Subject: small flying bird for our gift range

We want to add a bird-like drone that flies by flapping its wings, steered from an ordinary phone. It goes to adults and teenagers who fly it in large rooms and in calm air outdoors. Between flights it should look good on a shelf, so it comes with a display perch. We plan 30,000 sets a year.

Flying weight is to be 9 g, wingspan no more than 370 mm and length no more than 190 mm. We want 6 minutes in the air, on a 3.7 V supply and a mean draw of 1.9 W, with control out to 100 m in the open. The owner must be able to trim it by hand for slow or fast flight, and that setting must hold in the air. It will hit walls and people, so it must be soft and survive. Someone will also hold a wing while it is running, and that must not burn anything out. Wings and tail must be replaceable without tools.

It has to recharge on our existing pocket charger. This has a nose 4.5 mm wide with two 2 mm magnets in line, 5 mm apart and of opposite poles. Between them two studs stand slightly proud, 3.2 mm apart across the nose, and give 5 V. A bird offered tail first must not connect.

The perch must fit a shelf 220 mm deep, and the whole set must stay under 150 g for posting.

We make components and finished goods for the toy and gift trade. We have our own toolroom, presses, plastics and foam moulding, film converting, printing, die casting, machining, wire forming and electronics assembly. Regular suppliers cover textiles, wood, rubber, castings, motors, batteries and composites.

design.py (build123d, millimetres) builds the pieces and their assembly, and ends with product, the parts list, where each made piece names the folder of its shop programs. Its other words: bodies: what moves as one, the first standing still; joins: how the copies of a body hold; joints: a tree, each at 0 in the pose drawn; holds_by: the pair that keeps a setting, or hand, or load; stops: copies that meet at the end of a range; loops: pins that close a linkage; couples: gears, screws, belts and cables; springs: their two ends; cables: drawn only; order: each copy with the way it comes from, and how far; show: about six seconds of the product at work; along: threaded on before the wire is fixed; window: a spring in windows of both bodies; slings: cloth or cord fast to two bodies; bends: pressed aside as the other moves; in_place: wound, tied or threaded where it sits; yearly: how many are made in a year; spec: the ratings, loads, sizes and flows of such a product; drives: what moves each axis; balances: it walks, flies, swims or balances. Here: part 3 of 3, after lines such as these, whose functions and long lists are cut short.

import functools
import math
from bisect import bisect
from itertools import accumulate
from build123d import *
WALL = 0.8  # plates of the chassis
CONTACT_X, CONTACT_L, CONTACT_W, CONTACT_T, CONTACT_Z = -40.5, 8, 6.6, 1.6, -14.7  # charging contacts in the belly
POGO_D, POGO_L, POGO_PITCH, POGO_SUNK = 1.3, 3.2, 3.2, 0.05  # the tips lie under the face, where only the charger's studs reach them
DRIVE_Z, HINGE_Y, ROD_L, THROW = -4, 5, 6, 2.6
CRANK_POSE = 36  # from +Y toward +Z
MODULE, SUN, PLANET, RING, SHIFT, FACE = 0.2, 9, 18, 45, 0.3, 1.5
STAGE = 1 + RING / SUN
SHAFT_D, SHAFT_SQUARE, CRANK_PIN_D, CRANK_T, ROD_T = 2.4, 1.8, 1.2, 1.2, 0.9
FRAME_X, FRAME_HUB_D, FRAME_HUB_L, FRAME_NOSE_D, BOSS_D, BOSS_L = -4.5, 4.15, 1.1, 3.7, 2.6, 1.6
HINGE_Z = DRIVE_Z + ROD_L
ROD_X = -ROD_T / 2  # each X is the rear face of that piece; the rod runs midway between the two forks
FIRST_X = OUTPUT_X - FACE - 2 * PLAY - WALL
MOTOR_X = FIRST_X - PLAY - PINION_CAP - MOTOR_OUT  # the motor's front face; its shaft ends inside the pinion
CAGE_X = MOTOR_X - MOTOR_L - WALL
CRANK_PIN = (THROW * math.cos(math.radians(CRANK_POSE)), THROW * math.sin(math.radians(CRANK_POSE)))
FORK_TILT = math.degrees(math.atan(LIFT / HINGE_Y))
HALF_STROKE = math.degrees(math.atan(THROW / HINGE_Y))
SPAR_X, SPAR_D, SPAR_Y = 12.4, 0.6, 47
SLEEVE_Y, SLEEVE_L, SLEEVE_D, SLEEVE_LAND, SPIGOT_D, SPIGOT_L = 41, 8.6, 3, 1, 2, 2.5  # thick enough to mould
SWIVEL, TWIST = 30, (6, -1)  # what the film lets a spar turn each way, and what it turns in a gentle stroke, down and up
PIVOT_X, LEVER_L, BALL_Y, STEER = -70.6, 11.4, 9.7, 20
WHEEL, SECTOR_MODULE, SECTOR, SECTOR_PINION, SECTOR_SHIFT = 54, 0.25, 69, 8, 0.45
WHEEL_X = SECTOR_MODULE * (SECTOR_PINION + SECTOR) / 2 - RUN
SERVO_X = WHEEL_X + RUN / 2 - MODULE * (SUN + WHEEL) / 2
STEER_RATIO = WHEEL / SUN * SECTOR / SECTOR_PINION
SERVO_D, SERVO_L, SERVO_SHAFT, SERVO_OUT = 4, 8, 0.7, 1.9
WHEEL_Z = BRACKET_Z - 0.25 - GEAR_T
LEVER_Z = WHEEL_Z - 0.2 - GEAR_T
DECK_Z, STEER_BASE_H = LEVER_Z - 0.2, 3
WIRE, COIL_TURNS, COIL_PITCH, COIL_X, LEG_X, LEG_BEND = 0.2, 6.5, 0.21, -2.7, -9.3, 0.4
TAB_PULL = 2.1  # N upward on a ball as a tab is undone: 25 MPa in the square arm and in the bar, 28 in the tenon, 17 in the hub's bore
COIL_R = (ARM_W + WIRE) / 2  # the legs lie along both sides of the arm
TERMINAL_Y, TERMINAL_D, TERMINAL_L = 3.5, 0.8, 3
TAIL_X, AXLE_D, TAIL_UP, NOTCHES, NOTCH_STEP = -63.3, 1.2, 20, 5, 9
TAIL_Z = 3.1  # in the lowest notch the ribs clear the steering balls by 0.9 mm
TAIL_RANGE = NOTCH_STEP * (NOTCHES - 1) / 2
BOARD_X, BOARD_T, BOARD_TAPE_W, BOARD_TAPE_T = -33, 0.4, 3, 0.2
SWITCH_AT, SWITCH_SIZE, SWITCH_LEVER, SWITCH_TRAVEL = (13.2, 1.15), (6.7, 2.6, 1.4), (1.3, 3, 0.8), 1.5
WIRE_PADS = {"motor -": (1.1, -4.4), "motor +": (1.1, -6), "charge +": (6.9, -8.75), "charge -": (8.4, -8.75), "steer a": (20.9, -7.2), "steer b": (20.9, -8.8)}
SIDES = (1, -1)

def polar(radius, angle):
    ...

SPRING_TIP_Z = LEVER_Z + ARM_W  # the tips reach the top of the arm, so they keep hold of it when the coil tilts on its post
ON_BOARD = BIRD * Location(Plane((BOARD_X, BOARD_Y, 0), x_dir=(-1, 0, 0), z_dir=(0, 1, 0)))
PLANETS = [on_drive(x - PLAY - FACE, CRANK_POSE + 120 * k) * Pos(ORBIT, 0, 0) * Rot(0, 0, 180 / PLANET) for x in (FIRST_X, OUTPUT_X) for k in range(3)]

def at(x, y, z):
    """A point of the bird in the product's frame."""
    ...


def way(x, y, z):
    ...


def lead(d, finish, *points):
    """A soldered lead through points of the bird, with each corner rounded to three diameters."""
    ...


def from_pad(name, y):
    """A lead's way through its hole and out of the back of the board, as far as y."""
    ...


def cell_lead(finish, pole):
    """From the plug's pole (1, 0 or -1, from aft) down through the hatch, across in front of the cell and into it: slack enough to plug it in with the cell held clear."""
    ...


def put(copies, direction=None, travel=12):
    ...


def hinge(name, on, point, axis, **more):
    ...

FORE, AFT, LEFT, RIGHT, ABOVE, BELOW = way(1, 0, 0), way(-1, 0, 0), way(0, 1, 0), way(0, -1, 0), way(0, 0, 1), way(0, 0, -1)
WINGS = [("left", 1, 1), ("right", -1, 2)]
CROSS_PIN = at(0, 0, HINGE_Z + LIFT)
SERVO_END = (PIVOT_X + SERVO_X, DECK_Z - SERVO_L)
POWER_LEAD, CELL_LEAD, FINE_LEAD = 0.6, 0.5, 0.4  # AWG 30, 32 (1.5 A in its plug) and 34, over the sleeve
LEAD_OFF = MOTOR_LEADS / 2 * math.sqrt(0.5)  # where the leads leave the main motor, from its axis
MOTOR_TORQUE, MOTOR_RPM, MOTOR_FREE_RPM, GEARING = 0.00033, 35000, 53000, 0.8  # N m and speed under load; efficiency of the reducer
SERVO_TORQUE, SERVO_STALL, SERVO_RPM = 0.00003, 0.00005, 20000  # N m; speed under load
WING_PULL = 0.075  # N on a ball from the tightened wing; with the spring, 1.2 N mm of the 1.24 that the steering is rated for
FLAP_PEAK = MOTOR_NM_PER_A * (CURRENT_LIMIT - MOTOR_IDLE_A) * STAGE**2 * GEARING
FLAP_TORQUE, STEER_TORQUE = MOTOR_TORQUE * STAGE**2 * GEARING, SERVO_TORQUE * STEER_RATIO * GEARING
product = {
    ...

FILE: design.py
    "joints": [
        *[hinge(name, "frame", at(x, 0, DRIVE_Z), FORE) for name, x in (("flap", FRAME_X), ("first carrier", FIRST_X), ("main rotor", MOTOR_X))],
        *[hinge(f"planet {k + 1}", "first carrier" if k < 3 else "flap", list((place * Pos(0, 0, FACE / 2)).position), FORE) for k, place in enumerate(PLANETS)],
        hinge("rod", "flap", at(ROD_X + ROD_T / 2, CRANK_PIN[0], DRIVE_Z + CRANK_PIN[1]), FORE),
        *[hinge(f"{name} wing", "frame", at(0, side * HINGE_Y, HINGE_Z), way(side, 0, 0), range=[FORK_TILT - HALF_STROKE, FORK_TILT + HALF_STROKE]) for name, side, _ in WINGS],
        # The sheath itself turns all round; only the film bounds it
        *[hinge(f"{name} spar", f"{name} wing", at(SPAR_X, side * (SLEEVE_Y + SLEEVE_L - 2), -SPAR_D / 2), LEFT, range=[-SWIVEL, SWIVEL], holds_by="load") for name, side, _ in WINGS],
        hinge("steer", "frame", at(PIVOT_X, 0, LEVER_Z), ABOVE, range=[-STEER, STEER]),
        hinge("steering wheel", "frame", at(PIVOT_X + WHEEL_X, 0, WHEEL_Z), ABOVE),
        hinge("steering rotor", "frame", at(PIVOT_X + SERVO_X, 0, DECK_Z), ABOVE),
        hinge("tail", "frame", at(TAIL_X, 0, TAIL_Z), LEFT, range=[-TAIL_RANGE, TAIL_RANGE], holds_by=["Tail yoke-1", "Tail bracket-1"]),
        {"name": "switch", "type": "slide", "on": "frame", "moves": "switch", "at": list((ON_BOARD * Pos(*SWITCH_AT, BOARD_T + 0.7)).position), "axis": AFT, "range": [0, SWITCH_TRAVEL], "holds_by": ["Switch lever-1", "Switch case-1"]},
    ],
    "stops": [
        *[{"joint": "steer", "at": end * STEER, "between": ["Steering lever-1", "Steering base-1"]} for end in SIDES],
        *[{"joint": "tail", "at": end * TAIL_RANGE, "between": ["Tail yoke-1", "Tail bracket-1"]} for end in SIDES],
    ],
    "loops": [
        {"between": ["frame", "rod"], "type": "slot", "at": CROSS_PIN, "axis": FORE, "along": ABOVE},
        *[{"between": [f"{name} wing", "rod"], "type": "slot", "at": CROSS_PIN, "axis": FORE, "along": way(0, *polar(1, 90 + side * (90 - FORK_TILT)))} for name, side, _ in WINGS],
    ],
    "couples": [
        *[{"follows": f"planet {k}", "drive": "flap", "ratio": -RING / PLANET, "between": [f"Planet-{k}", "Gear case-1"]} for k in (4, 5, 6)],
        {"follows": "first carrier", "drive": "flap", "ratio": STAGE, "between": ["First carrier-1", "Planet-4"]},
        *[{"follows": f"planet {k}", "drive": "first carrier", "ratio": -RING / PLANET, "between": [f"Planet-{k}", "Gear case-1"]} for k in (1, 2, 3)],
        {"follows": "main rotor", "drive": "first carrier", "ratio": STAGE, "between": ["Motor pinion-1", "Planet-1"]},
        {"follows": "steering wheel", "drive": "steer", "ratio": -SECTOR / SECTOR_PINION, "between": ["Steering wheel-1", "Steering lever-1"]},
        {"follows": "steering rotor", "drive": "steering wheel", "ratio": -WHEEL / SUN, "between": ["Steering pinion-1", "Steering wheel-1"]},
    ],
    "slings": [[f"{name.title()} wing film-1", f"{name} spar", other] for name, _, _ in WINGS for other in (f"{name} wing", "steer")],
    "bends": [["Tail yoke-1", "Tail bracket-1"]],
    "springs": [{"copy": "Centring spring-1", "from": ["frame", at(PIVOT_X + LEG_X, -COIL_R, SPRING_TIP_Z)], "to": ["steer", at(PIVOT_X + LEG_X, COIL_R, SPRING_TIP_Z)], "window": True}],
    "drives": [
        {"joint": "flap", "by": ["Main motor-1", "Main rotor-1"], "rated": FLAP_TORQUE, "peak": FLAP_PEAK, "speed": 6 * MOTOR_RPM / STAGE**2},
        {"joint": "steer", "by": ["Steering motor-1", "Steering rotor-1"], "rated": STEER_TORQUE, "peak": SERVO_STALL * STEER_RATIO * GEARING, "speed": 6 * SERVO_RPM / STEER_RATIO},
    ],
    "balances": True,  # it flies
    # VBAT: the cell, 3.7 V, rated 1.1 A, behind its own protection, its keyed plug and the 1.25 A fuse F1. Feeds Q1 (main motor, 0.53 A at rated torque, chopped at 0.94 A,
    # motor leads) and the bridge U3 (steering motor, 0.09 A stalled, pulsed down to 0.05 A and 0.1 W to hold a turn, steer leads): 1.09 A on the worst board, with the logic.
    # +3V0: regulator U2 behind the slide switch, 3.0 V, 20 mA. Feeds the radio controller U1, the shunt's amplifier U5, the bridge's logic and the lamp.
    # Charge: 5 V from the egg, which is not drawn, over the belly contacts (charge leads) and the diode D3, which blocks a reversed supply and leaves 4.7 V, to the charger U4.
    # It gives 0.055 A, ends at 4.2 V, waits while the cell's thermistor (heat lead) is outside 0 to 45 C, and keeps the contacts dead in flight.
    # Sensors: shunt R4 with U5 (1.65 V an ampere) and the cell's divider, all on the board. From the current U1 works out the winding's heat, and it cuts a blocked or hot motor
    # within 0.3 s. No brake, encoder or fan; the switch stops both drives.
    # No lead crosses a joint. Those of motors and contacts are soldered in their holes and fixed with a drop of glue before either shell goes on; the cell is plugged in last.
    "cables": [
        *[lead(POWER_LEAD, colour, *from_pad(f"motor {pole}", -0.9), (CAGE_X - 2.5, -0.9, WIRE_PADS[f"motor {pole}"][1]), *((x, side * LEAD_OFF, DRIVE_Z - side * LEAD_OFF) for x in (CAGE_X - 0.2, CAGE_X + WALL)))
          for pole, colour, side in (("-", "blue", -1), ("+", "red", 1))],
        lead(FINE_LEAD, "red", *from_pad("charge +", -POGO_PITCH / 2), (CONTACT_X, -POGO_PITCH / 2, CONTACT_Z + POGO_L)),
        lead(FINE_LEAD, "black", *from_pad("charge -", -0.3), (CONTACT_X - 0.7, -0.3, CONTACT_Z + POGO_L - 0.3), (CONTACT_X, POGO_PITCH / 2 - 0.3, CONTACT_Z + POGO_L - 0.3)),
        cell_lead("red", 1), cell_lead("black", 0), cell_lead("white", -1),
        *[lead(FINE_LEAD, colour, *from_pad(f"steer {pole}", out), (-58, out, z), (-62, side * TERMINAL_Y, -9), (SERVO_END[0] + TERMINAL_D / 2, side * TERMINAL_Y, -9))
          for pole, colour, side, out, z in (("a", "white", -1, -1.4, -8), ("b", "black", 1, -0.4, -9))],
        *[lead(FINE_LEAD, colour, (SERVO_END[0], side * (TERMINAL_Y - TERMINAL_D / 2), SERVO_END[1] + 3.1), (SERVO_END[0], side * SERVO_D / 2, SERVO_END[1] + 0.6)) for colour, side in (("white", -1), ("black", 1))],
    ],
    "order": [
        {"group": "motor", "steps": [put("Main motor-1, Main rotor-1"), put("Motor pinion-1", FORE), put("Heat sink-1", FORE, 20)]},
        {"group": "rod", "steps": [put("Connecting rod-1"), put("Cross pin-1", FORE)]},
        {"group": "steering motor", "steps": [put("Steering motor-1, Steering rotor-1"), put("Steering pinion-1", ABOVE)]},
        {"group": "lever", "steps": [put("Steering lever-1"), put("Crossbar-1", ABOVE)]},
        {"group": "steering", "steps": [
            put("Steering base-1"), put("@steering motor", BELOW), put("Terminal pin-1, Terminal pin-2", BELOW), put("Pivot pin-1, Wheel pin-1", ABOVE),
            put("Centring spring-1", ABOVE), put("@lever", ABOVE), put("Steering wheel-1", ABOVE), put("Tail bracket-1", ABOVE)]},
        {"group": "board", "steps": [put("Board-1"), put("Switch case-1, Switch lever-1", LEFT), put("Cell socket-1", RIGHT), put("Antenna-1", RIGHT), put("Board tape-1", RIGHT)]},
        {"group": "contacts", "steps": [put("Contact carrier-1"), put("Magnet-1, Magnet-2", BELOW), put("Contact pin-1, Contact pin-2", ABOVE)]},
        {"group": "tail", "steps": [put("Tail yoke-1"), put("Tail fan-1", ABOVE)]},
        *[step for name, side, k in WINGS for step in (
            {"group": f"{name} sleeve", "steps": [put(f"Sleeve-{k}"), put(f"Sheath-{k}", way(0, -side, 0))]},
            {"group": f"{name} wing", "steps": [put(f"{name.title()} wing root-1"), put(f"@{name} sleeve", way(0, side, 0)), put(f"Spar-{k}", way(0, side, 0)),
                                                put(f"{name.title()} wing film-1", ABOVE, 30), {"put": [f"Spar tape-{k}"], "in_place": "wound"}, put(f"Wing tab-{k}", BELOW)]})],
        {"group": "bird", "steps": [
            # The frame lies face down: each planet drops on its pin, and case and motor go over the stack with a twist
            put("Front frame-1"), put("Output carrier-1", AFT), put("Planet-4, Planet-5, Planet-6", AFT), put("First carrier-1", AFT), put("Planet-1, Planet-2, Planet-3", AFT),
            put("Gear case-1", AFT), put("@motor", AFT), put("Crank-1", FORE), put("Hinge pin-1, Hinge pin-2", FORE), put("Wing base-2", FORE),
            put("@rod", FORE), put("Crank pin-1", FORE), put("Wing base-1", FORE), put("Counter plate-1", FORE), put("Cage rod-1, Cage rod-2", AFT, 30), put("Cage plate-1", AFT), put("Spine-1", AFT),
            put("@steering", AFT, 15), put("@board", LEFT),
            # The contacts lie in the jig under the bare chassis while all six leads are soldered; it is tested through the cell's socket, and then closed
            put("@contacts", BELOW), put("Right shell-1", RIGHT, 25), put("Left shell-1", LEFT, 25),
            # Guard and tape go on the closed belly; the cell is plugged in through the hatch and pressed straight onto the tape
            put("Cell guard-1", BELOW), put("Cell tape-1", BELOW), put("Cell plug-1", BELOW), put("Cell-1", BELOW), put("Belly cover-1", BELOW), put("Beak-1", FORE),
            put("@left wing", LEFT), put("@right wing", RIGHT), put("@tail", ABOVE)]},
        put("Plinth-1"), put("Perch-1", [0, 0, 1]), put("@bird", ABOVE, 30),
    ],
    "show": [
        {"move": {"tail": NOTCH_STEP}, "seconds": 0.5},
        {"move": {"flap": 90 - CRANK_POSE}, "seconds": 0.15, "steady": True},
        *[{"move": {"flap": 180 * k - CRANK_POSE, "steer": turn * STEER, **{f"{name} spar": TWIST[k % 2] for name, _, _ in WINGS}}, "seconds": 0.4, "steady": True}
          for k, turn in enumerate((0, 0, 0, 0.5, 1, 1, 0.5, -0.5, -1, -1, -0.5), 1)],
        {"move": {"flap": 6 * 360, "steer": 0, "left spar": 0, "right spar": 0}, "seconds": 0.5, "steady": True},
        {"move": {"tail": 0}, "seconds": 0.5},
    ],
    # With its shells at FOAM_DENSITY this bird's pieces weigh 10 g: level flight takes 0.52 A and 1.17 W of the motor's 1.2. With leads and glue (10.3 g) and the logic it is 0.56 A, and the cell lasts 5.9 minutes
    "spec": {"grams": 9.2 + 110, "volts": 3.7, "watts": 1.9, "run_hours": 0.1,
             "loads": [{"joint": "flap", "newton_metres": FLAP_TORQUE},
                       *[{"on": "Crossbar-1", "newtons": pull, "way": toward, "at": at(PIVOT_X - LEVER_L, BALL_Y, 0)} for pull, toward in ((WING_PULL, FORE), (TAB_PULL, ABOVE))]]},
}
